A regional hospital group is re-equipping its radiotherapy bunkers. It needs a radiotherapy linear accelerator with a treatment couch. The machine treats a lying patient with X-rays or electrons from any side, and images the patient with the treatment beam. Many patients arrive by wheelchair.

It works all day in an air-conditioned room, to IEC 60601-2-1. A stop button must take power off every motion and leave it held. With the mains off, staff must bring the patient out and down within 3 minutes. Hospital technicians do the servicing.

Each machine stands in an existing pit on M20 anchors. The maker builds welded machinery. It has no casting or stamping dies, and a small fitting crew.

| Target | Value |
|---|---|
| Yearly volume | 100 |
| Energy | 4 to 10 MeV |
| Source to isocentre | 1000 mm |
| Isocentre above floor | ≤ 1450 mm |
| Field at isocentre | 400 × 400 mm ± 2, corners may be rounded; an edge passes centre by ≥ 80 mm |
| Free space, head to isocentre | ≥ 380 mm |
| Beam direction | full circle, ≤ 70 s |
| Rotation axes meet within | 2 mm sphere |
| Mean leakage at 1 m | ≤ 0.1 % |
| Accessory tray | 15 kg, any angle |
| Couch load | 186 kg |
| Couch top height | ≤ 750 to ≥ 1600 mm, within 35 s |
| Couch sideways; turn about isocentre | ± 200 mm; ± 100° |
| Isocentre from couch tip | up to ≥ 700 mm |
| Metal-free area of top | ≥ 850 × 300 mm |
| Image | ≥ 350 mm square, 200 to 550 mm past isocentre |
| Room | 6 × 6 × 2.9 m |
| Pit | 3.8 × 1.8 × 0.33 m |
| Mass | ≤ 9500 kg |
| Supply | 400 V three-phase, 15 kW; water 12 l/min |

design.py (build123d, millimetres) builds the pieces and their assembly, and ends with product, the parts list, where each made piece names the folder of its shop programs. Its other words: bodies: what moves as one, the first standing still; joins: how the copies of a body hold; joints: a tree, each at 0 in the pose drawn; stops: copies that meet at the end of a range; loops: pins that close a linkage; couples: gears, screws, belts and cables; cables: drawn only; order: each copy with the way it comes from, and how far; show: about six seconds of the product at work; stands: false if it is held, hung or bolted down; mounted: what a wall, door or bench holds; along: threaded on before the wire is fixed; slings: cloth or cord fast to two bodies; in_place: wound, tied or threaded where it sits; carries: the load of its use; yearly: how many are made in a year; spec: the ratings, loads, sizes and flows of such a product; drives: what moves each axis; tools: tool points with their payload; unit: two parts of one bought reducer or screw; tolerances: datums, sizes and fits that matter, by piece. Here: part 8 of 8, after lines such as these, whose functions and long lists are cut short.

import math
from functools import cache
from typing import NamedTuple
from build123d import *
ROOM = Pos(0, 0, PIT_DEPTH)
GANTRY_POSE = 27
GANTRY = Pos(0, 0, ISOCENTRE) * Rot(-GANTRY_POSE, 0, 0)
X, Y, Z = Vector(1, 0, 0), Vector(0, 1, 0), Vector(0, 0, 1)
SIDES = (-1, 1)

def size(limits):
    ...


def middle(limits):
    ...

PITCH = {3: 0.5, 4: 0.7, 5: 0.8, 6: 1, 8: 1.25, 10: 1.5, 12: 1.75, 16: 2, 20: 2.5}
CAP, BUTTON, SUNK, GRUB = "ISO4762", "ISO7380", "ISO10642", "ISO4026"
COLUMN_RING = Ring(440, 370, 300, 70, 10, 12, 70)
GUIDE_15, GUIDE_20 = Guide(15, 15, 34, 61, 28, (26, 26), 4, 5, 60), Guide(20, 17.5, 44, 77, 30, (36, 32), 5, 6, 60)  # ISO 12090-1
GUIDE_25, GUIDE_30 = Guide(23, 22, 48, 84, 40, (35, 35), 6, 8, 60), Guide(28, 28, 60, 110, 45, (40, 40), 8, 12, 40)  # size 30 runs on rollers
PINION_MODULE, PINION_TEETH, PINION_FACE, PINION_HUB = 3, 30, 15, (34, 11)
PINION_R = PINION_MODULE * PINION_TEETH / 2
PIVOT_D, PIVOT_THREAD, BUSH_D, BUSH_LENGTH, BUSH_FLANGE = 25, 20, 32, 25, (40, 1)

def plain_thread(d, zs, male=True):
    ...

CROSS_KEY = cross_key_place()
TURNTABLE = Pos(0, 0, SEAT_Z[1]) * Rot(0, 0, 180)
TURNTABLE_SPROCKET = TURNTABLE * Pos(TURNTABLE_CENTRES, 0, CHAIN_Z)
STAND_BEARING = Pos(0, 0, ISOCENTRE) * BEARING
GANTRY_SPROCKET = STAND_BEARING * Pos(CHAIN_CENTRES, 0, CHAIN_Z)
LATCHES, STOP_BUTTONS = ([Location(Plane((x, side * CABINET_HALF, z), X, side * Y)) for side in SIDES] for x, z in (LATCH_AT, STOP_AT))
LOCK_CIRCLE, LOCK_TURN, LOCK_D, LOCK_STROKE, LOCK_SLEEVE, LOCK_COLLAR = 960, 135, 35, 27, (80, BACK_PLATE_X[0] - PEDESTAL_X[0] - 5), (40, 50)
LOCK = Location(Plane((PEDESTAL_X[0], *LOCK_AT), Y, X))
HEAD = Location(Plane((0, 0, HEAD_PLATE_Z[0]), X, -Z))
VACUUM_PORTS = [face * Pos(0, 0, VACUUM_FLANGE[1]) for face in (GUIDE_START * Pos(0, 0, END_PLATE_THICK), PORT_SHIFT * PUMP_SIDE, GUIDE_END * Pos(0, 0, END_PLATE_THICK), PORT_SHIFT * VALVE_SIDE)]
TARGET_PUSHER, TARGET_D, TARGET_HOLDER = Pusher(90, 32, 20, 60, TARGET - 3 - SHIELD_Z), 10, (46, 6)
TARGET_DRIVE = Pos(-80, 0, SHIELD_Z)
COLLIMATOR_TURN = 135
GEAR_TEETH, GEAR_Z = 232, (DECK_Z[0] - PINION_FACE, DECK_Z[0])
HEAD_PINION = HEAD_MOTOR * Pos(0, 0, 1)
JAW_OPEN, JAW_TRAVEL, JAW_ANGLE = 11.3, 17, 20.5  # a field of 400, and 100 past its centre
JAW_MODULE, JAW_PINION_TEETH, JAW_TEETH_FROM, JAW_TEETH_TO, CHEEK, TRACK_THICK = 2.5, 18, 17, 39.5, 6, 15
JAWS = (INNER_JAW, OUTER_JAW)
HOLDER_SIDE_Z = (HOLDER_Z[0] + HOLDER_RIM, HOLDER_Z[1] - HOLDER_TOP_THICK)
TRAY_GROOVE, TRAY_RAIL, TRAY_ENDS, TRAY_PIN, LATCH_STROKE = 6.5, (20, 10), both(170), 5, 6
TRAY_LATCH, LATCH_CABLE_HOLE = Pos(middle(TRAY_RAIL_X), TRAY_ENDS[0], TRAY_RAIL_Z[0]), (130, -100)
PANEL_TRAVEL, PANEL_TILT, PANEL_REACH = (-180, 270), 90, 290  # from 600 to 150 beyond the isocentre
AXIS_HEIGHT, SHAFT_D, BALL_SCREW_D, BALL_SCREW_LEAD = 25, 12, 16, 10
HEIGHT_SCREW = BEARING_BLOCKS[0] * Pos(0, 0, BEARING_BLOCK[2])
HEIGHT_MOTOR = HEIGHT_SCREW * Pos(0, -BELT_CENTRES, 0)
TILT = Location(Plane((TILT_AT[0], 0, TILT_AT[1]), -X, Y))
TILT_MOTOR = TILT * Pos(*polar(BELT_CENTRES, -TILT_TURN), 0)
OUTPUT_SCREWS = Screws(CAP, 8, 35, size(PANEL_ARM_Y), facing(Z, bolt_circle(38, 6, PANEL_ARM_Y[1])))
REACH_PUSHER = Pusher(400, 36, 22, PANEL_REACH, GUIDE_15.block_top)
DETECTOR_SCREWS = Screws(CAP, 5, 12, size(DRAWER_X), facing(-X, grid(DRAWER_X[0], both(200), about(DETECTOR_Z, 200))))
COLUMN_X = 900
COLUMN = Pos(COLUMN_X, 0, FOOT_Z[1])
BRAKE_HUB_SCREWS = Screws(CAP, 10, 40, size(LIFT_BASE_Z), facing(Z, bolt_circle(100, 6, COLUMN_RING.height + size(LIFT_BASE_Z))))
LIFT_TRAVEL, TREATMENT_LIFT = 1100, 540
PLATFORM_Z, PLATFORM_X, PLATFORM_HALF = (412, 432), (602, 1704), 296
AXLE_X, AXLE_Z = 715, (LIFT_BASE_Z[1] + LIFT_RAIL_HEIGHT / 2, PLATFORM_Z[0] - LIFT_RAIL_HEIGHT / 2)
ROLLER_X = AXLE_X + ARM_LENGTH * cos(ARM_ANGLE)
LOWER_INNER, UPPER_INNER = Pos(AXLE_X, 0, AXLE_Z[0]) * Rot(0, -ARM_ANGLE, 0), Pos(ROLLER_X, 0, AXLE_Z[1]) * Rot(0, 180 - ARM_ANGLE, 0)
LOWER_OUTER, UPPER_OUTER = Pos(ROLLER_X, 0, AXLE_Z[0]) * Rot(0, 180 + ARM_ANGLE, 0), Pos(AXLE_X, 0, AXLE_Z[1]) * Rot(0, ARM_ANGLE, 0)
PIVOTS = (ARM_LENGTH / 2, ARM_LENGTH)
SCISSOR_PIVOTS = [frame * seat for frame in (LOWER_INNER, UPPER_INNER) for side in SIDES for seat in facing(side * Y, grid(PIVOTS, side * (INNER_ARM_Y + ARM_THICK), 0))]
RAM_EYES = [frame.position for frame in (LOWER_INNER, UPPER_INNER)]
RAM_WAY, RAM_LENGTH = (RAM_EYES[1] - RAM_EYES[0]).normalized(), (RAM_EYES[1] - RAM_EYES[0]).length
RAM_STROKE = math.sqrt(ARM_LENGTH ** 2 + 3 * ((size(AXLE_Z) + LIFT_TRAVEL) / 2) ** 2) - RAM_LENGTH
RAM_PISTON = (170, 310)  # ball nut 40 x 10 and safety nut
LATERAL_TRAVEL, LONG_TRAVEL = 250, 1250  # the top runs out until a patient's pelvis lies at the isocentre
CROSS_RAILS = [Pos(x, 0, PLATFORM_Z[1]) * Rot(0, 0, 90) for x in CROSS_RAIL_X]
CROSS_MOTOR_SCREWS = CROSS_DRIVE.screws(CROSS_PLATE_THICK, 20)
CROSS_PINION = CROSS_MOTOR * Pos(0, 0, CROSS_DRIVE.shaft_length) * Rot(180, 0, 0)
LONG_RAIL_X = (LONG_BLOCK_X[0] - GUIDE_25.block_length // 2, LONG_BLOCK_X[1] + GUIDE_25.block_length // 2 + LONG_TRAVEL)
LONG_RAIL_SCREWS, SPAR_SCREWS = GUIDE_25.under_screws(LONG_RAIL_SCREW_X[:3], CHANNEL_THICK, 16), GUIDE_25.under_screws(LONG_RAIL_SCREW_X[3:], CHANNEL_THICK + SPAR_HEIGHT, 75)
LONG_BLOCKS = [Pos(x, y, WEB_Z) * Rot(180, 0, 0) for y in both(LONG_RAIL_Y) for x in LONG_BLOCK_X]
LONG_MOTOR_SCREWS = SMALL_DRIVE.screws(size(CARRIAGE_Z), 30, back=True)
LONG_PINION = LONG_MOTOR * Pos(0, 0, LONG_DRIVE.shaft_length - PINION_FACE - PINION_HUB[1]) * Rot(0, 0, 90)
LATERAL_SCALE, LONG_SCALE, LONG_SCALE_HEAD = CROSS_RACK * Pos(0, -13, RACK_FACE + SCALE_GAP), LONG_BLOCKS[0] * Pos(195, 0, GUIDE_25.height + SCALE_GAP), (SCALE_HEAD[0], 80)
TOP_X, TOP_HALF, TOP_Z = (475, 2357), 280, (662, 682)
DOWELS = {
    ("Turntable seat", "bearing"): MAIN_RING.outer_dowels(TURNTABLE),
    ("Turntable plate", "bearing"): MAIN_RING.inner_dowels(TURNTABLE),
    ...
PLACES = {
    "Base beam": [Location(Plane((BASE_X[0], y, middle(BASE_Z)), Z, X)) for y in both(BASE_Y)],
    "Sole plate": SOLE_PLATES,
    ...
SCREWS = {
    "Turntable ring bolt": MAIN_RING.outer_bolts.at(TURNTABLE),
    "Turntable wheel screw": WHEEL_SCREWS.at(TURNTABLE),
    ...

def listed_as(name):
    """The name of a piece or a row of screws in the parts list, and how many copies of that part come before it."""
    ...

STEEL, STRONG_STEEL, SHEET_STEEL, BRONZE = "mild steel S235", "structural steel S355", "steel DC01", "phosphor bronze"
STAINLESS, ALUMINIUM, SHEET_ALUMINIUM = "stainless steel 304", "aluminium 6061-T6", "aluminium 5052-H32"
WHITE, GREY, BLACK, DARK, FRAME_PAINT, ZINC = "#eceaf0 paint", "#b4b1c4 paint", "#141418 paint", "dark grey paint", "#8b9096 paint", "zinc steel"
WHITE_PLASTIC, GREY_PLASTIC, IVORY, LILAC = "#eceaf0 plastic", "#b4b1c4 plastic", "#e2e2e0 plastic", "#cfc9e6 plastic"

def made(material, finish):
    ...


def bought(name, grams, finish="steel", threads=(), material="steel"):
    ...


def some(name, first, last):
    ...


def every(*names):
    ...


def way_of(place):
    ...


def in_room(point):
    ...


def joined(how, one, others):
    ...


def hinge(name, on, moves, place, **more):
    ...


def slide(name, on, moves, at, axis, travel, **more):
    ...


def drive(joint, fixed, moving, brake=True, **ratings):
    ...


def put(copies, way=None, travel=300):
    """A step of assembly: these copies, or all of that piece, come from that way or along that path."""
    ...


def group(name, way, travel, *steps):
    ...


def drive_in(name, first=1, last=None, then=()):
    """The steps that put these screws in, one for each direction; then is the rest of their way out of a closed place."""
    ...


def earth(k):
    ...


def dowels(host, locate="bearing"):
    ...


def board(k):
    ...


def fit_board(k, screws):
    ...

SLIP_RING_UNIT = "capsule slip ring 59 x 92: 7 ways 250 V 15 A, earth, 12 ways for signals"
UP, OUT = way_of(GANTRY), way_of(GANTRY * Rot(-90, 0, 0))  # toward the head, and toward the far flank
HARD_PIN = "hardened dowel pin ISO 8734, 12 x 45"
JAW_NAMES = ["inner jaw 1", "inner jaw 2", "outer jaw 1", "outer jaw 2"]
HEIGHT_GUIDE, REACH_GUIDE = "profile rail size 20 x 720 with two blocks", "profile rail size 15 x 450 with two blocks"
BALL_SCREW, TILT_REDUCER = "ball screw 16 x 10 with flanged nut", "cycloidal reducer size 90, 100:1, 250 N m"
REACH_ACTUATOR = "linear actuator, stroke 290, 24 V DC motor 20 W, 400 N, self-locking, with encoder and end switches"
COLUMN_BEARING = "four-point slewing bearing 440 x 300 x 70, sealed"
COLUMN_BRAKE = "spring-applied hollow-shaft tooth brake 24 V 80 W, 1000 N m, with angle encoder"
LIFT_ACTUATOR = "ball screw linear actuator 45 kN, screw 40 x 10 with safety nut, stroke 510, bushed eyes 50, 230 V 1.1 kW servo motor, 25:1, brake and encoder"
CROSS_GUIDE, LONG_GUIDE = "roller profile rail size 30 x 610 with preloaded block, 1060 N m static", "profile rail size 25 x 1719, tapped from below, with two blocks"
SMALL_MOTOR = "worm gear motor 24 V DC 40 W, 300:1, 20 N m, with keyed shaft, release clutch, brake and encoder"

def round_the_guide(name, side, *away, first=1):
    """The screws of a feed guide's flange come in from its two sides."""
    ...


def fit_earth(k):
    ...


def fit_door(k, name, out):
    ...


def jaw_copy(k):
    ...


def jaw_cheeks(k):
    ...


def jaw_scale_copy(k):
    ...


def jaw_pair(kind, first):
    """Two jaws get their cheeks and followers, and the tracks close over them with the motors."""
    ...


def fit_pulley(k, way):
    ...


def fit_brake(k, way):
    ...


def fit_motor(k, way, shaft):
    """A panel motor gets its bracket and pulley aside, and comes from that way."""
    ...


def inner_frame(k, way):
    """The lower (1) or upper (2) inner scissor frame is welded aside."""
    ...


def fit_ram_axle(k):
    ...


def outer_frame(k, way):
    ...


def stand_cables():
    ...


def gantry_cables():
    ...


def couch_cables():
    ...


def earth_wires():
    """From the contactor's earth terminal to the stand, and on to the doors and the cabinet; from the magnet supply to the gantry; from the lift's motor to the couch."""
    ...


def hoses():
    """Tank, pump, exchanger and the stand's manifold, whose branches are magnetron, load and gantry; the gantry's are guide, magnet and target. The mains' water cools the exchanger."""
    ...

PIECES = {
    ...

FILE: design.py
    "Tilt reducer output": bought(TILT_REDUCER, 950, threads=OUTPUT_SCREWS.threads()),
    "Idle panel arm": made(ALUMINIUM, "aluminium"),
    "Driven panel arm": made(ALUMINIUM, "aluminium"),
    "Panel bed": made(ALUMINIUM, WHITE),
    "Reach rail": bought(REACH_GUIDE, 650),
    "Reach rail block": bought(REACH_GUIDE, 180, threads=GUIDE_15.block_threads()),
    "Reach actuator": bought(REACH_ACTUATOR, 800, "aluminium", material="aluminium"),
    "Reach actuator rod": bought(REACH_ACTUATOR, 280, threads=REACH_PUSHER.head_screws.threads()),
    "Drawer": made(ALUMINIUM, "aluminium"),
    "Detector": bought("amorphous silicon flat panel detector, 400 x 400 active, 1024 x 1024 pixels, 24 V 30 W", 12000, WHITE, DETECTOR_SCREWS.threads(), "aluminium"),
    "Panel cover": made("ABS", WHITE_PLASTIC),
    "Foot": made(STEEL, FRAME_PAINT),
    "Foot post": made(STEEL, FRAME_PAINT),
    "Foot cover": made("ABS", WHITE_PLASTIC),
    "Column outer ring": bought(COLUMN_BEARING, 21500),
    "Column inner ring": bought(COLUMN_BEARING, 18000, threads=COLUMN_RING.threads()),
    "Column brake": bought(COLUMN_BRAKE, 6500, DARK),
    "Column brake hub": bought(COLUMN_BRAKE, 2500, threads=BRAKE_HUB_SCREWS.threads()),
    "Slip ring": bought(SLIP_RING_UNIT, 420, "aluminium", material="aluminium"),
    "Slip ring core": bought(SLIP_RING_UNIT, 180, "aluminium", material="aluminium"),
    "Lift base": made(STEEL, WHITE),
    "Column grip": made(STRONG_STEEL, WHITE),
    "Lower lift rail": made(STRONG_STEEL, ZINC),
    "Upper lift rail": made(STRONG_STEEL, ZINC),
    "Inner scissor arm": made(STRONG_STEEL, FRAME_PAINT),
    "Outer scissor arm": made(STRONG_STEEL, FRAME_PAINT),
    "Scissor axle": made(STRONG_STEEL, "steel"),
    "Ram axle": made("alloy steel 42CrMo4", "oiled steel"),
    "Ram spacer": made(STEEL, FRAME_PAINT),
    "Torsion tube": made(STRONG_STEEL, FRAME_PAINT),
    "Pivot screw": bought("shoulder screw class 12.9, shoulder 25 x 28, M20 x 19", 240, "blackened steel", [{"male": True, "d": PIVOT_THREAD, "pitch": PITCH[PIVOT_THREAD], "from": (0, 0, 0), "to": (0, 0, -19)}]),
    "Pivot bush": made(BRONZE, "bronze"),
    "Pivot shim": bought("laminated shim 25 x 35 x 1, peeled at assembly", 2, "brass", material="brass"),
    "Axle bush": made(BRONZE, "bronze"),
    "Lift roller": made(BRONZE, "bronze"),
    "Lift actuator": bought(LIFT_ACTUATOR, 29000, DARK),
    "Lift actuator rod": bought(LIFT_ACTUATOR, 9000, "chrome"),
    "Skirt": {"bought": "pleated bellows 1070 x 575, 240 to 1400 high, with end frames", "material": "fabric", "finish": "#e2ddd6 plastic", "grams": 3500},
    "Platform": made(ALUMINIUM, "aluminium"),
    "Apron": made(SHEET_STEEL, WHITE),
    "Cross rail": bought(CROSS_GUIDE, 2700),
    "Cross rail block": bought(CROSS_GUIDE, 900, threads=GUIDE_30.block_threads()),
    "Cross rack": made("steel C45", "blackened steel"),
    "Stop pin": bought(HARD_PIN, 40),
    "Stop sleeve": bought("rubber buffer sleeve 22 x 11.6 x 22, NBR 80 Shore A", 8, "black rubber", material="rubber"),
    "Stop pad": bought("self-adhesive rubber buffer pad 36 x 20 x 6, NBR 80 Shore A", 5, "black rubber", material="rubber"),
    "Carriage": made(ALUMINIUM, "aluminium"),
    "Lateral motor plate": made(STEEL, ZINC),
    "Stop blade": made(STRONG_STEEL, ZINC),
    "Rail tunnel": made("aluminium 6063-T6", "aluminium"),
    "Rack roof": made(ALUMINIUM, "aluminium"),
    "Pan bar": made(ALUMINIUM, "aluminium"),
    "Front pan": made(SHEET_ALUMINIUM, WHITE),
    "Middle pan": made(SHEET_ALUMINIUM, WHITE),
    "Rear pan": made(SHEET_ALUMINIUM, WHITE),
    "Cable kerb": made(ALUMINIUM, "aluminium"),
    "Lateral gearmotor": bought(SMALL_MOTOR + ", long shaft", 2600, DARK, CROSS_MOTOR_SCREWS.threads()),
    "Lateral gearmotor shaft": bought(SMALL_MOTOR + ", long shaft", 230),
    "Small gearmotor": bought(SMALL_MOTOR, 2600, DARK, LONG_MOTOR_SCREWS.threads()),
    "Small gearmotor shaft": bought(SMALL_MOTOR, 200),
    "Pinion": made("steel C45", "blackened steel"),
    "Block riser": made(STEEL, ZINC),
    "Long rail block": bought(LONG_GUIDE, 510, threads=GUIDE_25.block_threads()),
    "Long rail": bought(LONG_GUIDE, 5600, threads=GUIDE_25.rail_holes(size(LONG_RAIL_X), LONG_RAIL_SCREWS).threads()),
    "Long rack": made("steel C45", "oiled steel"),
    "Long scale head": bought("absolute magnetic scale head 24 V in an M10 x 80 barrel, CAN and quadrature outputs, with its tape", 32, "stainless steel",
                              plain_thread(LONG_SCALE_HEAD[0], (0, LONG_SCALE_HEAD[1])), STAINLESS),
    "Long gearmotor": bought(SMALL_MOTOR + ", extra long shaft", 2600, DARK, LONG_MOTOR_SCREWS.threads()),
    "Long gearmotor shaft": bought(SMALL_MOTOR + ", extra long shaft", 250),
    "End stop": made(STEEL, ZINC),
    "Near housing": made(SHEET_STEEL, WHITE),
    "Far housing": made(SHEET_STEEL, WHITE),
    "Housing end": made(SHEET_STEEL, WHITE),
    "Housing cap": made(SHEET_STEEL, WHITE),
    "Housing lid": made(SHEET_STEEL, WHITE),
    "Keypad bezel": made(SHEET_STEEL, WHITE),
    "Keypad": bought("membrane keypad 24 V with five read-outs, enable key and emergency stop button", 250, "#b4bcbc plastic", material="PC"),
    "Top frame": made(STRONG_STEEL, WHITE),
    "Tail bar": made(STRONG_STEEL, WHITE),
    "Near top spar": made(ALUMINIUM, BLACK),
    "Far top spar": made(ALUMINIUM, BLACK),
    "Top rib": made(ALUMINIUM, BLACK),
    "Top end": made(ALUMINIUM, BLACK),
    "Near top beam": made(ALUMINIUM, BLACK),
    "Far top beam": made(ALUMINIUM, BLACK),
    "Deck": made("phenolic laminate", "#1b1b1f plastic"),
    "Treatment panel": bought("radiolucent couch insert 998 x 398 x 20, carbon skins on foam, 2.5 mm of water", 1100, "#1b1b1f plastic", material="carbon fibre"),
    "Side rail bracket": made(ALUMINIUM, BLACK),
    "Side rail": made(STAINLESS, "stainless steel"),
    "Side rail spacer": made(STAINLESS, "stainless steel"),
    "Top handle": made(ALUMINIUM, WHITE),
    "Drive board": made("FR4", "#1c6b3a plastic"),
    "Board spacer": bought("nylon spacer 6 x 3.2 x 8", 0.2, "white plastic", material="PA6"),
}

product = {
    "name": "Radiotherapy linear accelerator with treatment couch",
    "yearly": 100,
    "pieces": {
        **{name: piece if "bought" in piece else {"folder": name.lower().replace(" ", "_"), **piece} for name, piece in PIECES.items()},
        **{listed_as(name)[0]: {"bought": f"{row.standard} M{row.d}x{row.length}", **({} if row.standard == CAP else {"finish": ZINC})} for name, row in SCREWS.items()},
    },
    "bodies": {
        "ground": [],
        "turntable": every("Turntable plate", "Turntable bolt", "Turntable wheel screw", "Foot riser", "Foot bolt", "Disc spacer", "Floor disc", "Floor disc screw")
            + some("Pillar", 1, 6) + ["Main inner ring-1", "Chain wheel-1"]
            + every("Foot", "Foot post", "Foot cover", "Foot cover screw", "Column outer ring", "Column ring bolt", "Column brake", "Column brake screw", "Slip ring core") + earth(6)
            + dowels("Turntable plate") + dowels("Foot"),
        "turntable sprocket": ["Main gearmotor shaft-1", "Torque limiter-1", "Limiter screw-1"],

        "gantry": every("Gantry wheel screw", "Rotary joint rotor") + some("Pillar", 7, 12) + ["Main inner ring-2", "Chain wheel-2"]
            + every("Hub ring", "Hub bolt", "Back plate", "Web", "Head plate", "Shoulder ear", "Arm ear", "Rear weight", "Front plate", "Front plate screw", "Front weight", "Stud", "Stud washer", "Stud nut",
                    "Dose rack", "Magnet supply", "Rack screw", "Gantry board screw", "Bracket screw", "Liner screw", "Cover screw", "Upright liner", "Arm liner", "Lower cover", "Hood",
                    "Left side cover", "Right side cover", "Side band", "Belly cover", "Head cap", "Hub cover", "Cross key", "Lamp") + some("Cover bracket", 1, 12) + some("Panel nut", 5, 8) + board(1) + earth(5)
            + every("Gantry feed guide", "Gantry flange screw", "Coupler", "Guide cell", "Guide end plate", "Electron gun", "Ion pump", "Vacuum flange screw", "Cradle", "Cradle screw", "Cradle cap", "Cradle cap screw",
                    "Focus coil", "Focus coil screw", "Tube flange", "Drift tube", "Orbit chamber", "Chamber lid", "Beam window", "Magnet pole", "Magnet coil", "Magnet yoke", "Magnet return", "Magnet screw",
                    "Yoke screw", "Steering coil", "Steering coil screw", "Target actuator", "Target actuator screw", "Primary collimator", "Primary collimator screw", "Dose chamber",
                    "Dose chamber plate", "Dose chamber screw", "Microwave window", "Window screw", "Vacuum seal", "Lower head shield", "Upper head shield", "Guide shield", "Shield bolt")
            + every("Guide flange", "Tapped guide flange", "Port flange", "Pump-out valve", "Magnet cap", "Shield lid", "Shield lid bolt",
                    "Cover post") + ["Flexible guide-2", "Water manifold-2", "Scale head-1", "Panel brake-1"] + some("Panel brake screw", 1, 2) + some("Short flange screw", 11, 20) + some("Unit screw", 9, 12)
            + every("Coupling disc", "Guide water tube", "Energy slit", "Shield plug", "Tunnel shield", "Feed guide fork", "Feed fork screw", "Cable fence", "Cable fence screw") + some("Hose nipple", 3, 6)
            + dowels("Hub ring") + dowels("Hub ring", "frame") + dowels("Head plate") + dowels("Head plate", "primary collimator")
            + every("Head outer ring", "Head ring bolt", "Collimator motor screw") + ["Small gearmotor-1", "Collimator stop-1"]
            + every("Panel base", "Panel tray", "Panel bolt", "Height rail", "Height rail screw", "Bearing block", "Bearing block screw", "Height bracket screw", "Panel board screw")
            + some("Pillar", 17, 20) + some("Panel motor screw", 1, 2) + ["Motor bracket-1", "Panel gearmotor-1", "Timing belt-1"] + board(3),
        "gantry sprocket": ["Main gearmotor shaft-2", "Torque limiter-2", "Limiter screw-2"],
        "lock bolt": every("Gantry lock bolt"),
        "near door": some("Door hinge leaf", 1, 2) + some("Panel nut", 1, 2) + ["Near door-1", "Latch-1", "Stop button-1"] + earth(2),
        "far door": some("Door hinge leaf", 3, 4) + some("Panel nut", 3, 4) + ["Far door-1", "Latch-2", "Stop button-2"] + earth(3),
        "near latch": ["Latch handle-1", "Latch cam-1", "Latch screw-1"],
        "far latch": ["Latch handle-2", "Latch cam-2", "Latch screw-2"],
        "target slide": every("Target actuator rod", "Target holder", "Target holder screw", "Target", "Scattering foil", "Cooling tube", "Flattening filter", "Filter carrier", "Filter link", "Filter link screw")
            + some("Hose nipple", 1, 2),
        "collimator pinion": ["Small gearmotor shaft-1", "Pinion-1", "Pinion screw-1"],
        "collimator": every("Head inner ring", "Collimator deck", "Ring gear", "Collimator bolt", "Inner jaw track", "Outer jaw track", "Track screw", "Jaw gearmotor", "Jaw motor screw", "Collimator floor",
                            "Field light", "Range finder", "Optics screw", "Jaw board screw", "Drum post", "Drum post screw", "Drum cover", "Drum screw", "Holder spacer", "Holder top", "Holder side",
                            "Holder rim", "Holder bolt", "Holder top screw", "Holder rim screw") + some("Collimator stop", 2, 3) + board(2)
            + every("Tray rail", "Tray rail screw", "Tray stop screw", "Tray latch", "Cable tray", "Cable tray spacer", "Cable tray screw") + some("Scale head", 2, 5) + dowels("Collimator deck"),
        "tray pin": every("Tray latch pin"),
        "height motor shaft": ["Panel gearmotor shaft-1", "Timing pulley-1", "Pulley screw-1"],
        "height screw": ["Ball screw-1", "Timing pulley-2", "Pulley screw-2", "Panel brake hub-1"],
        "sledge": every("Sledge", "Height rail block", "Height block screw", "Ball nut", "Ball nut screw", "Nut arm", "Nut arm screw", "Pivot ear", "Reducer ear", "Ear screw", "Tilt reducer", "Reducer screw",
                        "Tilt bracket screw") + some("Panel motor screw", 3, 4) + ["Motor bracket-2", "Panel gearmotor-2", "Timing belt-2", "Pivot screw-1", "Panel brake-2"] + some("Panel brake screw", 3, 4),
        "tilt motor shaft": ["Panel gearmotor shaft-2", "Timing pulley-3", "Pulley screw-3"],
        "tilt input": ["Tilt reducer input-1", "Timing pulley-4", "Pulley screw-4", "Panel brake hub-2"],
        "panel": every("Tilt reducer output", "Reducer output screw", "Idle panel arm", "Driven panel arm", "Panel bed", "Bed screw", "Reach rail", "Reach rail screw", "Reach actuator", "Reach actuator screw",
                       "Panel bracket screw", "Panel cover", "Panel cover screw") + some("Cover bracket", 13, 16) + ["Pivot bush-1"],
        "detector": every("Detector", "Detector screw", "Drawer", "Drawer screw", "Reach rail block", "Reach actuator rod"),
        "lift base": every("Column inner ring", "Column brake hub", "Lift base", "Column grip", "Lift base bolt", "Brake hub screw", "Lower lift rail", "Lower rail screw", "Skirt") + some("Axle bush", 1, 2) + earth(7)
            + every("Slip ring", "Slip ring screw") + dowels("Lift base"),
        "lower inner frame": some("Inner scissor arm", 1, 2) + some("Ram spacer", 1, 2) + some("Ram axle screw", 1, 2) + some("Pivot screw", 2, 5) + ["Ram axle-1"] + some("Torsion tube", 1, 2)
            + some("Pivot shim", 1, 4),
        "upper inner frame": some("Inner scissor arm", 3, 4) + some("Ram spacer", 3, 4) + some("Ram axle screw", 3, 4) + some("Pivot screw", 6, 9) + some("Lift roller", 3, 4) + ["Ram axle-2"]
            + some("Torsion tube", 3, 4) + some("Pivot shim", 5, 8),
        "lower outer frame": some("Outer scissor arm", 1, 2) + some("Pivot bush", 2, 5) + some("Lift roller", 1, 2) + ["Scissor axle-1"],
        "upper outer frame": some("Outer scissor arm", 3, 4) + some("Pivot bush", 6, 9) + ["Scissor axle-2"],
        "ram case": every("Lift actuator"),
        "ram rod": every("Lift actuator rod"),
        "platform": every("Platform", "Upper lift rail", "Upper rail screw", "Apron", "Apron screw", "Cross rail", "Cross rail screw", "Cross rack", "Cross rack screw") + some("Axle bush", 3, 4) + every("Stop blade", "Blade screw"),
        "carriage": every("Carriage", "Cross rail block", "Cross block screw", "Lateral gearmotor", "Lateral motor screw", "Long motor screw", "Block riser", "Long rail block", "Long block screw",
                          "Near housing", "Far housing", "Housing end", "Housing cap", "Housing screw", "Keypad", "Keypad bezel", "Bezel screw", "Housing lid", "Lid screw", "Couch board screw")
            + every("Lateral motor plate", "Lateral plate screw", "Rail tunnel", "Rack roof", "Rack roof screw", "Pan bar", "Front pan", "Middle pan", "Rear pan", "Pan screw", "Cable kerb", "Kerb screw")
            + every("Stop pin", "Stop sleeve", "Long scale head") + board(4) + ["Long gearmotor-1", "Scale head-6"],
        "lateral pinion": ["Lateral gearmotor shaft-1", "Pinion-2", "Pinion screw-2"],
        "long pinion": ["Long gearmotor shaft-1", "Pinion-3", "Pinion screw-3"],
        "top": every("Top frame", "Long rail", "Long rail screw", "Long rack", "End stop", "End stop screw", "Stop pad", "Top rib", "Top end", "Rib foot screw", "Near top beam", "Far top beam",
                     "Rib end screw", "Deck", "Deck screw", "Side rail", "Side rail spacer", "Side rail screw", "Top handle", "Handle screw",
                     "Tail bar", "Near top spar", "Far top spar", "Spar screw", "Rib screw", "Treatment panel", "Side rail bracket"),
        **{name: [jaw_copy(k), *jaw_cheeks(k), *some("Cam follower", 4 * k - 3, 4 * k), *some("Thrust pad", 4 * k - 3, 4 * k), jaw_scale_copy(k)] for k, name in enumerate(JAW_NAMES, 1)},
        **{name + " pinion": [f"Jaw gearmotor shaft-{k}", f"Jaw pinion-{k}", f"Jaw pinion screw-{k}"] for k, name in enumerate(JAW_NAMES, 1)},
    },
    "joins": [
        *[join for k in (1, 2) for join in joined("weld", f"Base beam-{k}", every("Sole plate", "Long sole plate", "Turntable seat") + [f"Stand block-{k}", f"Stand block-{k + 2}"])],
        *joined("weld", "Turntable seat-1", every("Rim post")),
        *joined("weld", "Stand foot-1", every("Pedestal", "Stand cheek", "Cabinet post")),
        *[join for k in (1, 2) for join in joined("weld", f"Stand cheek-{k}", ["Pedestal-1", "Shelf-1"])],
        *[join for k in (1, 2) for rail in (k, k + 2) for join in joined("weld", f"Cabinet rail-{rail}", [f"Cabinet post-{k}", f"Cabinet post-{k + 2}"])],
        *[join for rail in some("Cabinet rail", 3, 4) for join in joined("weld", rail, every("Battery bearer"))],
        *[join for k in (1, 2) for join in joined("weld", f"Cabinet post-{k}", some("Door hinge pin", 2 * k - 1, 2 * k))],
        *[[f"Cabinet post-{k + 2}", f"Latch keeper-{k}", "weld"] for k in (1, 2)],
        *joined("weld", "Near door-1", some("Door hinge leaf", 1, 2)), *joined("weld", "Far door-1", some("Door hinge leaf", 3, 4)),
        *joined("weld", "Cabinet roof-1", ["Cabinet front-1", "Cabinet back-1"]),
        *[[f"{name}-1", stud, "weld"] for name, stud in zip(("Stand foot", "Near door", "Far door", "Cabinet back", "Back plate", "Foot", "Lift base"), every("Earth stud"))],
        *joined("weld", "Cable drum-1", ["Joint post-1", "Joint flange-1"]),
        ["Pedestal-1", "Gantry lock-1", "weld"],
        *joined("weld", "Front plate-1", every("Cover post")),
        *[join for host, locate in DOWELS for join in joined("press", f"{host}-1", dowels(host, locate))],
        *joined("weld", "Back plate-1", every("Web", "Head plate")),
        *[join for k in (1, 2) for join in joined("weld", f"Web-{k}", ["Head plate-1", f"Shoulder ear-{k}", f"Arm ear-{k}", f"Arm ear-{k + 2}"])],
        ["Hub cover-1", "Upright liner-1", "snap"], ["Left side cover-1", "Side band-1", "glue"], ["Right side cover-1", "Side band-2", "glue"],
        *joined("solder", "Gantry feed guide-1", every("Guide flange", "Tapped guide flange")),
        *[[one, other, "braze"] for one, other in zip(every("Coupler", "Guide cell"), every("Guide cell", "Guide end plate"))],
        *[[one, disc, "braze"] for one, disc in zip(every("Coupler", "Guide cell"), every("Coupling disc"))],
        *[join for tube in every("Guide water tube") for join in joined("braze", tube, every("Coupler", "Guide cell", "Guide end plate"))],
        *joined("braze", "Coupler-1", ["Guide end plate-2", "Port flange-2", "Port flange-4"]),
        ["Guide end plate-2", "Port flange-1", "braze"], ["Guide end plate-1", "Port flange-3", "braze"],
        *joined("weld", "Orbit chamber-1", every("Chamber lid", "Drift tube", "Beam window")),
        ["Drift tube-1", "Tube flange-1", "weld"], ["Chamber lid-1", "Energy slit-1", "braze"],
        *[[f"Magnet coil-{k}", f"Magnet pole-{k}", "glue"] for k in (1, 2)],
        *joined("solder", "Target holder-1", every("Target", "Scattering foil", "Cooling tube")),  # silver solder
        *joined("solder", "Cooling tube-1", some("Hose nipple", 1, 2)),
        *[join for k in (1, 2) for join in joined("solder", f"Guide water tube-{k}", [f"Hose nipple-{k + 2}", f"Hose nipple-{k + 4}"])],
        ["Filter carrier-1", "Flattening filter-1", "weld"],
        ["Head plate-1", "Collimator stop-1", "press"],
        *[join for k, cheek in enumerate(every("Inner jaw cheek", "Outer jaw cheek"), 1) for join in joined("glue", cheek, some("Thrust pad", 2 * k - 1, 2 * k))],  # retaining compound
        *[[jaw_scale_copy(k), jaw_cheeks(k)[0], "glue"] for k in (1, 2, 3, 4)],
        *joined("press", "Collimator deck-1", some("Collimator stop", 2, 3)),
        ["Idle panel arm-1", "Pivot bush-1", "press"],
        *joined("weld", "Foot-1", every("Foot post")),
        *joined("weld", "Lift base-1", every("Column grip")),
        *[join for k in (1, 2) for join in joined("weld", f"Scissor axle-{k}", some("Outer scissor arm", 2 * k - 1, 2 * k))],
        *[join for k in (1, 2) for tube in some("Torsion tube", 2 * k - 1, 2 * k) for join in joined("weld", tube, some("Inner scissor arm", 2 * k - 1, 2 * k))],
        *[[arm, spacer, "weld"] for arm, spacer in zip(every("Inner scissor arm"), every("Ram spacer"))],
        *[join for k in (1, 2, 3, 4) for join in joined("press", f"Outer scissor arm-{k}", some("Pivot bush", 2 * k, 2 * k + 1))],
        *[[rail, bush, "press"] for rail, bush in zip(every("Lower lift rail", "Upper lift rail"), every("Axle bush"))],
        *[[f"Stop sleeve-{k}", f"Stop pin-{k}", "press"] for k in (1, 2)],
        *[[f"Stop pad-{k}", f"End stop-{k}", "glue"] for k in (1, 2)],
        *joined("press", "Carriage-1", every("Stop pin")),
        *joined("glue", "Skirt-1", ["Lift base-1", "Platform-1"]),  # hook-and-loop tape on its end frames
        *joined("weld", "Near housing-1", some("Housing cap", 1, 2)), *joined("weld", "Far housing-1", some("Housing cap", 3, 4)),
        ["Top frame-1", "Tail bar-1", "weld"], ["Deck-1", "Treatment panel-1", "glue"],
        *[[f"Keypad-{k}", f"Keypad bezel-{k}", "glue"] for k in (1, 2)],  # by acrylic foam tape, which is left undrawn
    ],
    "joints": [
        hinge("turntable", "ground", "turntable", TURNTABLE, range=[-120, 120]),
        hinge("turntable motor", "ground", "turntable sprocket", TURNTABLE_SPROCKET),
        hinge("gantry", "ground", "gantry", STAND_BEARING, range=[GANTRY_POSE - 190, GANTRY_POSE + 190]),
        hinge("gantry motor", "ground", "gantry sprocket", GANTRY_SPROCKET),
        slide("gantry lock", "ground", "lock bolt", LOCK.position, X, [0, LOCK_STROKE], after={"gantry": GANTRY_POSE}, holds_by=["Gantry lock-1", "Gantry lock bolt-1"]),
        *[hinge(f"{name} door", "ground", f"{name} door", PLACES["Door hinge pin"][2 * k], range=[0, 110], after={f"{name} latch": 90}, holds_by=[f"Latch cam-{k + 1}", f"Latch keeper-{k + 1}"])
          for k, name in enumerate(("near", "far"))],
        *[hinge(f"{name} latch", f"{name} door", f"{name} latch", LATCHES[k], range=[0, 90], holds_by=[f"Latch-{k + 1}", f"Latch handle-{k + 1}"]) for k, name in enumerate(("near", "far"))],
        slide("target", "gantry", "target slide", (GANTRY * TARGET_DRIVE * Pos(-20, 0, TARGET_PUSHER.height / 2)).position, X, [0, TARGET_PUSHER.stroke]),
        hinge("collimator", "gantry", "collimator", GANTRY * HEAD, range=[-COLLIMATOR_TURN, COLLIMATOR_TURN]),
        hinge("collimator motor", "gantry", "collimator pinion", GANTRY * HEAD_PINION),
        *[hinge(name, "collimator", name, place, range=[-JAW_TRAVEL, 0]) for name, place in zip(JAW_NAMES, PLACES["Inner jaw"] + PLACES["Outer jaw"])],
        *[hinge(name + " motor", "collimator", name + " pinion", place) for name, place in zip(JAW_NAMES, PLACES["Jaw pinion"])],
        slide("tray latch", "collimator", "tray pin", (GANTRY * TRAY_LATCH).position, UP, [0, LATCH_STROKE], holds_by=["Tray latch-1", "Tray latch pin-1"]),
        slide("panel height", "gantry", "sledge", PLACES["Height rail block"][0].position, UP, list(PANEL_TRAVEL), after={"panel tilt": PANEL_TILT}),
        hinge("height screw", "gantry", "height screw", GANTRY * HEIGHT_SCREW),
        hinge("height motor", "gantry", "height motor shaft", GANTRY * HEIGHT_MOTOR),
        hinge("panel tilt", "sledge", "panel", GANTRY * TILT * Rot(180, 0, 0), range=[0, PANEL_TILT]),
        hinge("tilt input", "sledge", "tilt input", GANTRY * TILT),
        hinge("tilt motor", "sledge", "tilt motor shaft", GANTRY * TILT_MOTOR),
        slide("panel reach", "panel", "detector", PLACES["Reach rail block"][0].position, -UP, [0, PANEL_REACH], after={"panel tilt": PANEL_TILT}),
        hinge("column", "turntable", "lift base", COLUMN, holds_by=["Column brake-1", "Column brake hub-1"]),  # swung by hand; the brake is set only at rest
        slide("lift", "lift base", "platform", (COLUMN_X, 0, PLATFORM_Z[0]), Z, [0, LIFT_TRAVEL]),
        hinge("lower scissor foot", "lift base", "lower inner frame", LOWER_INNER * Rot(90, 0, 0)),
        hinge("lower scissor cross", "lower inner frame", "lower outer frame", LOWER_INNER * Pos(PIVOTS[0], 0, 0) * Rot(90, 0, 0)),
        hinge("upper scissor head", "platform", "upper outer frame", UPPER_OUTER * Rot(90, 0, 0)),
        hinge("upper scissor cross", "upper outer frame", "upper inner frame", UPPER_OUTER * Pos(PIVOTS[0], 0, 0) * Rot(90, 0, 0)),
        hinge("ram swing", "lower inner frame", "ram case", LOWER_INNER * Rot(90, 0, 0)),
        slide("ram stroke", "ram case", "ram rod", RAM_EYES[0] + RAM_WAY * RAM_PISTON[1], RAM_WAY, [0, RAM_STROKE]),
        slide("lateral", "platform", "carriage", CROSS_RAILS[1].position, Y, [-LATERAL_TRAVEL, LATERAL_TRAVEL]),
        hinge("lateral motor", "carriage", "lateral pinion", CROSS_PINION),
        slide("longitudinal", "carriage", "top", LONG_BLOCKS[0].position, -X, [0, LONG_TRAVEL], after={"lift": TREATMENT_LIFT}),  # the controller frees its last 100 only above the stowed panel
        hinge("longitudinal motor", "carriage", "long pinion", LONG_PINION),
    ],
    "loops": [
        {"between": ["lower inner frame", "upper outer frame"], "at": in_room((ROLLER_X, 0, middle(AXLE_Z))), "axis": Y},
        {"between": ["lower outer frame", "upper inner frame"], "at": in_room((AXLE_X, 0, middle(AXLE_Z))), "axis": Y},
        {"between": ["lift base", "lower outer frame"], "type": "slot", "at": in_room((ROLLER_X, 0, AXLE_Z[0])), "axis": Y, "along": X},
        {"between": ["platform", "upper inner frame"], "type": "slot", "at": in_room((ROLLER_X, 0, AXLE_Z[1])), "axis": Y, "along": X},
        {"between": ["ram rod", "upper inner frame"], "at": in_room(RAM_EYES[1]), "axis": Y},
    ],
    "couples": [
        {"follows": "turntable motor", "drive": "turntable", "between": ["Torque limiter-1", "Chain wheel-1"], "belt": "Turntable chain-1"},
        {"follows": "gantry motor", "drive": "gantry", "between": ["Torque limiter-2", "Chain wheel-2"], "belt": "Gantry chain-1"},
        {"follows": "collimator motor", "drive": "collimator", "ratio": -GEAR_TEETH / PINION_TEETH, "between": ["Pinion-1", "Ring gear-1"]},
        *[{"follows": name + " motor", "drive": name, "ratio": JAWS[k > 2].teeth / JAW_PINION_TEETH, "between": [f"Jaw pinion-{k}", jaw_cheeks(k)[1]]} for k, name in enumerate(JAW_NAMES, 1)],
        {"follows": "height screw", "drive": "panel height", "ratio": 360 / BALL_SCREW_LEAD, "between": ["Ball screw-1", "Ball nut-1"], "unit": True},
        {"follows": "height motor", "drive": "height screw", "between": ["Timing pulley-1", "Timing pulley-2"], "belt": "Timing belt-1"},
        {"follows": "tilt input", "drive": "panel tilt", "ratio": 100, "between": ["Tilt reducer input-1", "Tilt reducer output-1"], "unit": True},
        {"follows": "tilt motor", "drive": "tilt input", "between": ["Timing pulley-3", "Timing pulley-4"], "belt": "Timing belt-2"},
        {"follows": "lateral motor", "drive": "lateral", "ratio": math.degrees(1 / PINION_R), "between": ["Pinion-2", "Cross rack-1"]},
        {"follows": "longitudinal motor", "drive": "longitudinal", "ratio": math.degrees(1 / PINION_R), "between": ["Pinion-3", "Long rack-1"]},
    ],
    "stops": [
        *[{"joint": "target", "at": at, "between": ["Target actuator rod-1", "Target actuator-1"]} for at in (0, TARGET_PUSHER.stroke)],
        *[{"joint": "gantry lock", "at": at, "between": ["Gantry lock bolt-1", "Gantry lock-1"]} for at in (0, LOCK_STROKE)],
        *[{"joint": "tray latch", "at": at, "between": ["Tray latch pin-1", "Tray latch-1"]} for at in (0, LATCH_STROKE)],
        *[{"joint": "panel height", "at": at, "between": ["Ball nut-1", block]} for at, block in zip(PANEL_TRAVEL, every("Bearing block"))],
        *[{"joint": "panel reach", "at": at, "between": ["Reach actuator rod-1", "Reach actuator-1"]} for at in (0, PANEL_REACH)],
        {"joint": "lateral", "at": LATERAL_TRAVEL, "between": ["Stop sleeve-1", "Stop blade-1"]},
        {"joint": "lateral", "at": -LATERAL_TRAVEL, "between": ["Stop sleeve-2", "Stop blade-1"]},
        {"joint": "longitudinal", "at": 0, "between": ["Stop pad-1", "Long rail block-3"]},
        {"joint": "longitudinal", "at": LONG_TRAVEL, "between": ["Stop pad-2", "Long rail block-4"]},
    ],
    "drives": [
        drive("turntable", "Main gearmotor-1", "Main gearmotor shaft-1", rated=500, peak=800, speed=3),
        drive("gantry", "Main gearmotor-2", "Main gearmotor shaft-2", rated=2100, peak=3200, speed=6),
        drive("target", "Target actuator-1", "Target actuator rod-1", rated=100, peak=150, speed=10),
        drive("collimator", "Small gearmotor-1", "Small gearmotor shaft-1", rated=140, peak=230, speed=6),
        *[drive(name, f"Jaw gearmotor-{k}", f"Jaw gearmotor shaft-{k}", rated=(120, 158)[k > 2], peak=(170, 220)[k > 2], speed=1.15) for k, name in enumerate(JAW_NAMES, 1)],
        drive("panel height", "Panel gearmotor-1", "Panel gearmotor shaft-1", rated=1500, peak=1700, speed=25),
        drive("panel tilt", "Panel gearmotor-2", "Panel gearmotor shaft-2", rated=230, peak=260, speed=9),
        drive("panel reach", "Reach actuator-1", "Reach actuator rod-1", rated=400, peak=500, speed=25),
        drive("lift", "Lift actuator-1", "Lift actuator rod-1", rated=6000, peak=6900, speed=30),
        drive("lateral", "Lateral gearmotor-1", "Lateral gearmotor shaft-1", rated=400, peak=660, speed=25),
        drive("longitudinal", "Long gearmotor-1", "Long gearmotor shaft-1", rated=400, peak=660, speed=25),
    ],
    "tools": [
        {"on": "Holder rim-1", "at": (ROOM * GANTRY * Pos(0, 0, HOLDER_SIDE_Z[0])).position, "payload_kg": 15},
        {"on": "Deck-1", "at": in_room((middle(TOP_X), 0, TOP_Z[1])), "payload_kg": 186},
    ],
    "slings": [
        ["Skirt-1", "lift base", "platform"],
    ],
    # 400 V three-phase, 40 A, with earth: from the floor duct to the contactor. Its safety relay is opened by the stop buttons on the doors and keypads, by both door switches,
    #   and, on a cable from the floor duct that also feeds the warning lamps, by the room's door switch and stop buttons. From it: the modulator (18 A), which pulses the magnetron at 45 kV.
    #   Each fused: magnet supply (14 A) on one phase; water pump (3 A) and battery inverter (11 A) on the second; gantry and turntable on the third.
    #   The inverter feeds the 24 V supply (5 A) and the lift, so that the keypads run the top back and down with the mains off; the safety relay runs on that 24 V.
    #   The relay also holds the drive contactor, which lies after the inverter and feeds the lift and all four drive boards. So a stop takes the power off every axis by wire,
    #   and sets its brake, whatever the controller does. The hand-swung column is not yet so held: its brake hangs on the controller, which stays on with the dose channels.
    #   Gantry, turntable and lift have a servo amplifier each (5 A, 15 A peak), with one hybrid cable for motor, brake, encoder and earth.
    # 24 V, 40 A, with CAN: the controller (both read heads, gantry lock, tank and gas pressure switches, the stand's flow switches, modulator, column brake with its encoder).
    #   From it: the frequency control (two pick-ups on the circulator, the magnetron's tuner) and the dose rack (gun, ion pump, both dose chambers, the gantry's flow switches, detector).
    #   From the drive contactor: four drive boards of 10 A, each axis on one cable for motor (3.5 A peak), brake and encoder:
    #   1 collimator and its scale head, target, cross key, lamps; 2 four jaws, field light, range finder, tray latch, and on its bus the jaws' scale heads;
    #   3 panel height, tilt and reach, the screw's brake, and on its bus the reducer's; 4 lateral, longitudinal, their scale heads, keypads. The couch's leads pass the slip ring.
    # Ethernet: detector, dose rack, controller, and through the floor duct to the console, with the wires of its beam key.
    # 20 V 15 A, 24 V 40 A and 12 V 2 A, from the magnet supply: focus coils, bending magnet and steering coil.
    # Earth: a wire and a stud of its own for stand, cabinet, each door, gantry, foot and lift. The screwed metal covers lie on them on seats that the paint leaves bare.
    "cables": [
        *stand_cables(), *gantry_cables(), *couch_cables(), *earth_wires(), *hoses(),
    ],
    "order": [
        put("Long sole plate"), put("Base beam", Z), put("Sole plate", -Z), put("Stand block", Z), put("Turntable seat", Z), put("Rim post", Z), *drive_in("Levelling screw"),
        put(["Angle read head-2"], Z), *drive_in("Read head screw", 5, 8),
        *group("turntable bearing", Z, 300, put(["Main outer ring-1", "Main inner ring-1"]), put(some("Pillar", 1, 6), -Z), put(["Chain wheel-1"], -Z), *drive_in("Turntable wheel screw")),
        *drive_in("Turntable ring bolt"), put(dowels("Turntable seat"), Z), put("Hanger spacer", Z),
        *group("turntable drive", Z, 400, put(["Main gearmotor-1", "Main gearmotor shaft-1"]), put("Motor hanger", Z), *drive_in("Turntable motor screw"),
               put(["Torque limiter-1"], -Z, 120), *drive_in("Turntable limiter screw")),
        {"put": ["Turntable chain-1"], "in_place": "wound"}, put("Motor washer", Z, 30), *drive_in("Hanger screw"),
        put("Turntable plate", Z), *drive_in("Turntable bolt"), put(dowels("Turntable plate"), Z), put("Disc spacer", Z), put("Floor disc", Z), *drive_in("Floor disc screw"),
        put("Floor rim", Z), *drive_in("Floor rim screw"), put("Foot riser", Z),
        *group("stand", Z, 300,
               put("Stand foot"), put("Pedestal", Z), put("Stand cheek", Z), put("Shelf", -X, 600), put("Cabinet post", Z), put("Cabinet rail", Z), put("Battery bearer", [20 * Z, 1100 * Y]),
               put(["Latch keeper-1"], -Y, 100), put(["Latch keeper-2"], Y, 100), put(["Earth stud-1"], Z, 30), put(every("Gantry lock", "Gantry lock bolt"), X),
               *drive_in("Jack screw")),
        *drive_in("Anchor bolt"), *fit_earth(1), put("Cable entry", Z, 50), *drive_in("Cable entry screw", then=[-900 * X + 200 * Z]),
        put(["Main outer ring-2", "Main inner ring-2"], X), *drive_in("Gantry ring bolt"), put(dowels("Pedestal"), X),
        put(some("Pillar", 7, 12), -X, 100), put(["Chain wheel-2"], [-60 * X, 1500 * Z]), *drive_in("Gantry wheel screw"),
        put(some("Pillar", 13, 16), -X, 100),
        *group("gantry drive", -X, 700, put("Motor plate"), put(["Main gearmotor-2", "Main gearmotor shaft-2"], -X), *drive_in("Gantry motor screw"),
               put(["Torque limiter-2"], X, 100), *drive_in("Gantry limiter screw")),
        put("Motor plate washer", -X, 30), *drive_in("Motor plate screw"),
        {"put": ["Gantry chain-1"], "in_place": "wound"},
        put(["Angle read head-1"], X), *drive_in("Read head screw", 1, 4), *[step for k, side in enumerate(SIDES) for step in (
            put([f"Door switch-{k + 1}"], [-50 * X, 400 * side * Y]), *drive_in("Door switch screw", 4 * k + 1, 4 * k + 4, then=[-50 * X, 400 * side * Y]))],
        put("Water pump", -X, 700), put("Water tank", -X, 700), put("Heat exchanger", -X, 700), *drive_in("Cooling unit screw", then=[700 * Z, -900 * X]),
        put("Circulator", Z), put("Magnetron", Z), *round_the_guide("Short flange screw", Y, 900 * Z), *drive_in("Microwave unit screw"),
        *group("stand feed", X, 800, put(["Rotary joint-1", "Rotary joint rotor-1"]), put(["Flexible guide-1"], -X), *round_the_guide("Stand flange screw", Y, first=11),
               *group("cable drum", -X, 400, put("Cable drum"), put("Joint flange", X), put("Joint post", -X)), *drive_in("Joint screw", then=[-300 * X])),
        *drive_in("Joint post screw", then=[600 * X]), *round_the_guide("Stand flange screw", Y, 350 * Z, -900 * X),
        put(["Water manifold-1", "Frequency control-1"], Z), *drive_in("Unit screw", 1, 8, then=[300 * Z, -900 * X]), put("Battery inverter", [10 * Z, 1100 * Y]), *drive_in("Battery screw"),
        *group("switchgear", -Y, 300, put("Switch plate"), put(every("Contactor", "Drive contactor", "Power supply", "Controller", "Servo amplifier"), -Y), *drive_in("Switchgear screw")),
        *drive_in("Switch plate screw"),
        *[step for k, name in enumerate(("Near door", "Far door")) for step in fit_door(k + 1, name, SIDES[k] * Y)],
        *group("cabinet", Z, 2500, put("Cabinet roof"), put("Cabinet front", X), put("Cabinet back", -X), put(["Earth stud-4"], X, 30), *fit_earth(4), put("Grommet", -X, 20)), *drive_in("Cabinet screw"),
        put("Modulator", -X), *drive_in("Modulator bolt"),
        put("Chain shroud", Z), *drive_in("Shroud screw"),
        put("Hub ring", X), put(dowels("Hub ring"), X),
        *group("gantry frame", X, 500, put("Back plate"), put(["Earth stud-5"], X, 30), put("Web", X), put("Head plate", X, 1800), *[put([f"Shoulder ear-{k}", f"Arm ear-{k}", f"Arm ear-{k + 2}"], SIDES[k - 1] * OUT) for k in (1, 2)]),
        *drive_in("Hub bolt"), put(dowels("Hub ring", "frame"), X, 1900),
        *fit_board(1, "Gantry board screw"), *fit_earth(5),
        # From here on the gantry lock is shot; the weights go on before the head is loaded.
        put("Stud", X, 450), *[put([weight], X, 500) for weight in every("Rear weight")], *group("front plate", X, 500, put("Front plate"), put("Cover post", X)), *drive_in("Front plate screw"),
        *[put([weight], X, 500) for weight in every("Front weight")], put("Stud washer", X, 40), put("Stud nut", X, 40),
        put(["Small gearmotor-1", "Small gearmotor shaft-1"], -UP, 500), *drive_in("Collimator motor screw"),
        put(["Scale head-1"], UP, 50),
        put("Dose chamber plate", UP), put("Primary collimator", UP), *drive_in("Primary collimator screw"), put(dowels("Head plate", "primary collimator"), -UP),
        put(["Dose chamber-1"], -UP, 100), put(["Dose chamber-2"], -UP, 100), *drive_in("Dose chamber screw"),
        *group("filter", X, 400, put("Filter carrier"), put("Flattening filter", UP), put("Filter link", UP), *drive_in("Filter link screw", 1, 2)),
        put("Lower head shield", UP), put("Steering coil", UP), *drive_in("Steering coil screw"),
        put(["Target actuator-1", "Target actuator rod-1"], UP), *drive_in("Target actuator screw"),
        *group("target", UP, 200, put("Target holder"), put(every("Target", "Scattering foil", "Cooling tube"), UP), put(some("Hose nipple", 1, 2), -X)),
        *drive_in("Target holder screw"), *drive_in("Filter link screw", 3, 4),
        put("Shield plug", UP), put(every("Cradle", "Tunnel shield"), UP), *drive_in("Cradle screw", then=[-200 * UP, 1800 * X]),
        *group("gantry feed", UP, 1200, put("Gantry feed guide"), put("Guide flange", -UP), put("Tapped guide flange", UP)), *round_the_guide("Gantry flange screw", OUT, 900 * X),
        put("Feed guide fork", X), *drive_in("Feed fork screw"),
        put(["Flexible guide-2"], UP, 500), *round_the_guide("Short flange screw", OUT, 900 * X, first=11), put("Microwave window", UP),
        put(every("Dose rack", "Magnet supply"), X, 1900), *drive_in("Rack screw", then=[1900 * X]),
        *group("accelerator", UP, 400,
               put("Coupler"), put(["Coupling disc-1"], -X), *[put([copy], X) for k, cell in enumerate(every("Guide cell"), 2) for copy in (cell, f"Coupling disc-{k}")],
               put(["Guide end plate-1"], X), put(["Guide end plate-2"], -X), put("Guide water tube", X, 900),
               *[put([flange], way_of(GANTRY * port)) for flange, port in zip(every("Port flange"), VACUUM_PORTS)],
               put(some("Hose nipple", 3, 4), -X, 40), put(some("Hose nipple", 5, 6), X, 40),
               put(["Vacuum seal-4"], -OUT), put("Pump-out valve", -OUT), *drive_in("Vacuum flange screw", 19, 24),
               put(["Vacuum seal-1"], -X), put("Electron gun", -X), put(["Vacuum seal-2"], OUT), put("Ion pump", OUT), *drive_in("Vacuum flange screw", 1, 6),
               *drive_in("Vacuum flange screw", 7, 9, then=[200 * X]), *drive_in("Vacuum flange screw", 10, 12, then=[-200 * X]), put(["Focus coil-1"], X, 900), put(["Focus coil-2"], X, 400), put(["Vacuum seal-3"], X),
               *group("orbit chamber", X, 100, put("Orbit chamber"), *group("slit lid", -OUT, 100, put(["Chamber lid-1"]), put("Energy slit", OUT)), put(["Chamber lid-2"], OUT),
                      put("Beam window", -UP), put("Drift tube", -X), put("Tube flange", -X)),
               *drive_in("Vacuum flange screw", 13, 18)),
        *round_the_guide("Window screw", OUT, 80 * X, 400 * UP), put("Cradle cap", UP), *drive_in("Cradle cap screw"), *drive_in("Focus coil screw", then=[200 * OUT, 400 * UP]),
        put("Upper head shield", UP),
        *group("magnet", UP, 300, put("Magnet return"), put(["Magnet yoke-1"], -OUT), put(["Magnet yoke-2"], OUT),
               *[step for k in (1, 2) for step in group(f"pole {k}", -X, 300, put([f"Magnet pole-{k}"]), put([f"Magnet coil-{k}"], SIDES[k - 1] * OUT))], *drive_in("Magnet screw", 1, 8)),
        *drive_in("Yoke screw"), put("Magnet cap", UP), *drive_in("Magnet screw", 9, 12),
        put(some("Guide shield", 1, 2), UP), put(some("Guide shield", 3, 4), UP), *drive_in("Shield bolt"),
        put("Shield lid", UP), *drive_in("Shield lid bolt"), put(["Water manifold-2"], UP), *drive_in("Unit screw", 9, 12),
        put(some("Cover bracket", 1, 12), X, 60), *drive_in("Bracket screw"),
        put("Cable fence", -UP, 100), *drive_in("Cable fence screw"),
        put(["Collimator stop-1"], -UP, 50), put(["Head outer ring-1", "Head inner ring-1"], -UP, 100), *drive_in("Head ring bolt"), put(dowels("Head plate"), -UP),
        *group("collimator", -UP, 150, put("Collimator deck"), put(some("Collimator stop", 2, 3), UP, 50), put("Ring gear", -UP),
               *jaw_pair("Inner", 1), *jaw_pair("Outer", 3), *drive_in("Track screw", 1, 16), put("Field light", UP), *drive_in("Optics screw", 1, 4),
               put("Cable tray spacer", UP, 50), put("Cable tray", UP, 50), *drive_in("Cable tray screw")),
        *drive_in("Collimator bolt", 1, 6, then=[-450 * OUT]), *drive_in("Collimator bolt", 7, 12, then=[450 * OUT]), put(dowels("Collimator deck"), -UP),
        put(["Pinion-1"], -UP, 60), *drive_in("Collimator pinion screw"),
        *group("collimator floor", -UP, 100, put("Collimator floor"), put("Range finder", UP), *drive_in("Optics screw", 5, 8), *fit_board(2, "Jaw board screw"), put("Drum post", -UP), *drive_in("Drum post screw")),
        *drive_in("Track screw", 17, 24),
        put("Upright liner", [300 * X, -400 * UP, 900 * X]),
        *group("arm liner", -UP, 400, put("Arm liner"), put("Lamp", -UP), put(some("Panel nut", 6, 8), UP)),
        *group("lower cover", X, 400, put("Lower cover"), put("Cross key", way_of(GANTRY * CROSS_KEY)), put(["Panel nut-5"], -way_of(GANTRY * CROSS_KEY), 25)),
        put("Head cap", X), *drive_in("Liner screw"), put("Hub cover", X),
        put("Left side cover", -OUT, 700), put("Right side cover", Y, 900), put(["Side band-1"], -OUT, 30), put(["Side band-2"], OUT, 30),
        put("Belly cover", -UP, 50), put("Hood", UP, 450), *drive_in("Cover screw"),
        put("Drum cover", -UP, 250), *drive_in("Drum screw"), put("Holder spacer", -UP, 100),
        *group("holder", -UP, 200, put("Holder top"), put("Holder side", -UP), *drive_in("Holder top screw")), *drive_in("Holder bolt"),
        *group("latch rail", -UP, 100, put(["Tray rail-1"]), put(every("Tray latch", "Tray latch pin"), UP, 30), *drive_in("Tray stop screw", 2, 2)),
        *group("plain rail", -UP, 100, put(["Tray rail-2"]), *drive_in("Tray stop screw", 1, 1)), *drive_in("Tray rail screw"), put("Holder rim", -UP), *drive_in("Holder rim screw"),
        put(some("Pillar", 17, 20), X),
        *group("panel base", X, 300,
               put("Panel base"), put("Panel tray", X), *[put([f"Height rail-{k}", *some("Height rail block", 2 * k - 1, 2 * k)], X) for k in (1, 2)], *drive_in("Height rail screw"),
               *group("ball screw", -X, 200, put(["Ball screw-1", "Ball nut-1"]), put("Nut arm", -UP, 400), *drive_in("Ball nut screw"), put(["Bearing block-1"], -UP), put(["Bearing block-2"], UP),
                      *fit_pulley(2, -UP), *fit_brake(1, UP)),
               *drive_in("Bearing block screw"), *fit_motor(1, -X, -UP), *drive_in("Height bracket screw"), {"put": ["Timing belt-1"], "in_place": "wound"}, *fit_board(3, "Panel board screw")),
        *drive_in("Panel bolt"),
        *group("sledge", X, 300,
               put("Sledge"), put("Pivot ear", X),
               *group("reducer", X, 200, put("Reducer ear"), put(every("Tilt reducer", "Tilt reducer input", "Tilt reducer output"), -OUT), *drive_in("Reducer screw"), *fit_brake(2, -OUT), *fit_pulley(4, -OUT)),
               *drive_in("Ear screw"), *fit_motor(2, [-90 * UP, 200 * X], OUT), *drive_in("Tilt bracket screw"), {"put": ["Timing belt-2"], "in_place": "wound"}),
        *drive_in("Height block screw"), *drive_in("Nut arm screw"),
        *group("panel", X, 300,
               put("Panel bed"), put("Driven panel arm", X), *group("idle arm", X, 100, put("Idle panel arm"), put(["Pivot bush-1"], OUT)), *drive_in("Bed screw"),
               *[put([f"Reach rail-{k}", *some("Reach rail block", 2 * k - 1, 2 * k)], X) for k in (1, 2)], *drive_in("Reach rail screw"),
               put(["Reach actuator-1", "Reach actuator rod-1"], X), *drive_in("Reach actuator screw"), put("Drawer", X), *drive_in("Drawer screw"), put("Detector", X), *drive_in("Detector screw"),
               put(some("Cover bracket", 13, 16), X), *drive_in("Panel bracket screw")),
        put(["Pivot screw-1"], -OUT, 300), *drive_in("Reducer output screw"), put("Panel cover", X), *drive_in("Panel cover screw"),
        *group("foot", Z, 300,
               put("Foot"), put("Foot post", Z), put(["Earth stud-6"], Z, 30)),
        *drive_in("Foot bolt"), *fit_earth(6),
        put(["Column brake-1", "Column brake hub-1"], Z), *drive_in("Column brake screw"),
        put(["Column outer ring-1", "Column inner ring-1"], Z), *drive_in("Column ring bolt"), put(dowels("Foot"), Z),
        put("Foot cover", Z), *drive_in("Foot cover screw"),
        *group("lift base", Z, 300, put("Lift base"), put("Column grip", -X), put(["Earth stud-7"], Z, 30)),
        *drive_in("Lift base bolt"), put(dowels("Lift base"), Z), *drive_in("Brake hub screw"), *fit_earth(7), put(every("Slip ring", "Slip ring core"), Z), *drive_in("Slip ring screw"),

        *group("scissor", Z, 400,
               *inner_frame(1, None),
               put(["Lift actuator-1", "Lift actuator rod-1"], Z), *fit_ram_axle(1),
               *inner_frame(2, Z), *fit_ram_axle(2),
               *[put([name], way_of(place)) for name, place in zip(every("Pivot shim"), SCISSOR_PIVOTS)],
               *outer_frame(1, [80 * X, -300 * Z]), *outer_frame(2, [-80 * X, 300 * Z]),
               *[put([name], way_of(place)) for name, place in zip(some("Pivot screw", 2, 9), PLACES["Pivot screw"][1:])],
               *[put([name], way_of(place)) for name, place in zip(every("Lift roller"), PLACES["Lift roller"])],
               *[step for k, rail in enumerate(every("Lower lift rail")) for step in group(rail, SIDES[k] * Y, 100, put([rail]), put([f"Axle bush-{k + 1}"], -SIDES[k] * Y))]),
        *drive_in("Lower rail screw"),
        *[step for k, rail in enumerate(every("Upper lift rail")) for step in group(rail, SIDES[k] * Y, 100, put([rail]), put([f"Axle bush-{k + 3}"], -SIDES[k] * Y))],
        put("Skirt", Z),
        *group("platform", Z, 200, put("Platform"), put("Stop blade", -Z), *drive_in("Blade screw"), put("Cross rack", Z), *drive_in("Cross rack screw")),
        *drive_in("Upper rail screw"),
        put(["Apron-1"], -Y), put(["Apron-2"], Y), *drive_in("Apron screw"),
        *[put([f"Cross rail-{k}", f"Cross rail block-{k}"], Z) for k in (1, 2)], *drive_in("Cross rail screw"),
        *group("carriage", Z, 200,
               put("Carriage"), put("Stop pin", -Z), put("Stop sleeve", -Z), put("Lateral motor plate", -Z), *drive_in("Lateral plate screw"), put("Rack roof", -Z), *drive_in("Rack roof screw"),
               put(["Lateral gearmotor-1", "Lateral gearmotor shaft-1"], Z), *drive_in("Lateral motor screw"), put(["Pinion-2"], -Z), *drive_in("Couch pinion screw", 1, 1),
               put(["Long gearmotor-1", "Long gearmotor shaft-1"], Z), *drive_in("Long motor screw"),
               put("Block riser", Z), put(["Scale head-6", "Long scale head-1"], Z, 60), *[put([f"Long rail-{k}", *some("Long rail block", 2 * k - 1, 2 * k)], Z) for k in (1, 2)], *drive_in("Long block screw"),
               *fit_board(4, "Couch board screw"),
               put(every("Rail tunnel", "Pan bar"), -Z), put(every("Front pan", "Rear pan"), -Z),
               *group("middle pan", -Z, 100, put("Middle pan"), put("Cable kerb", Z), *drive_in("Kerb screw")), *drive_in("Pan screw")),
        *drive_in("Cross block screw", then=[100 * Z]), put("Housing lid", X, 1400), *drive_in("Lid screw"),
        *[step for k, name in enumerate(("Near housing", "Far housing"))
          for step in group(name, SIDES[k] * Y, 300, put(name), put([f"Housing cap-{2 * k + 1}"], -X), put([f"Housing cap-{2 * k + 2}"], X))],
        put(["Housing end-1"], X), put(["Housing end-2"], -X), *drive_in("Housing screw"),
        put(["Keypad bezel-1"], -Y), put(["Keypad bezel-2"], Y), *drive_in("Bezel screw"), put(["Keypad-1"], -Y), put(["Keypad-2"], Y),
        *group("top", Z, 200,
               put("Top frame"), put("Tail bar", -Z), put("Long rack", Z), put("End stop", -Z), *drive_in("End stop screw"), put("Stop pad", -Z, 60),
               put("Top end", Z), *drive_in("Rib foot screw"), put("Top handle", X), *drive_in("Handle screw"), put(every("Near top spar", "Far top spar"), Z),
               put("Near top beam", -Y), put("Far top beam", Y), put("Top rib", Z), *drive_in("Rib end screw"), *drive_in("Rib screw"),
               put([*some("Side rail spacer", 1, 2), "Side rail bracket-1"], -Y), put([*some("Side rail spacer", 3, 4), "Side rail bracket-2"], Y), put(["Side rail-1"], -Y), put(["Side rail-2"], Y), *drive_in("Side rail screw")),
        *drive_in("Long rail screw"), *drive_in("Spar screw"), put(["Pinion-3"], Z), *drive_in("Couch pinion screw", 2, 2, then=[200 * Z]),
        put("Deck", Z), *drive_in("Deck screw"), put("Treatment panel", Z),
    ],
    "show": [
        {"move": {"gantry": GANTRY_POSE, "lift": TREATMENT_LIFT, "lateral": 40}, "seconds": 1.2},
        {"move": {"longitudinal": 1000, "lateral": 0, "panel tilt": PANEL_TILT, "collimator": 45, **{name: -8 for name in JAW_NAMES}}, "seconds": 1.2},
        {"move": {"panel reach": PANEL_REACH, "panel height": 60, "target": TARGET_PUSHER.stroke, "gantry": GANTRY_POSE + 60}, "seconds": 0.8},
        {"move": {"gantry": GANTRY_POSE - 140, "collimator": -45}, "seconds": 2, "steady": True},
        {"move": {"gantry": GANTRY_POSE, "panel reach": 0, "panel height": 0}, "seconds": 1},
        {"move": {"turntable": 50, "column": -15, "panel tilt": 0}, "seconds": 1},
    ],
    "carries": [
        {"on": ["Deck-1"], "newtons": 1825},
        {"on": ["Holder rim-1"], "newtons": 150},
    ],
    "tolerances": {
        "together": [
            ["Turntable seat", "Main outer ring"], ["Turntable plate", "Main inner ring"], ["Pedestal", "Main outer ring"], ["Hub ring", "Main inner ring"], ["Hub ring", "Back plate"],
            ["Head plate", "Dose chamber plate"], ["Head plate", "Primary collimator"], ["Dose chamber plate", "Primary collimator"], ["Head plate", "Head outer ring"],
            ["Collimator deck", "Head inner ring"], ["Collimator deck", "Ring gear"], ["Ring gear", "Head inner ring"], ["Foot", "Column outer ring"], ["Lift base", "Column inner ring"],
        ],
    },
    "stands": False,
    "mounted": every("Sole plate", "Long sole plate"),
    "spec": {
        "grams": 8300000,
        "volts": 400,
        "watts": 15000,
    },
}
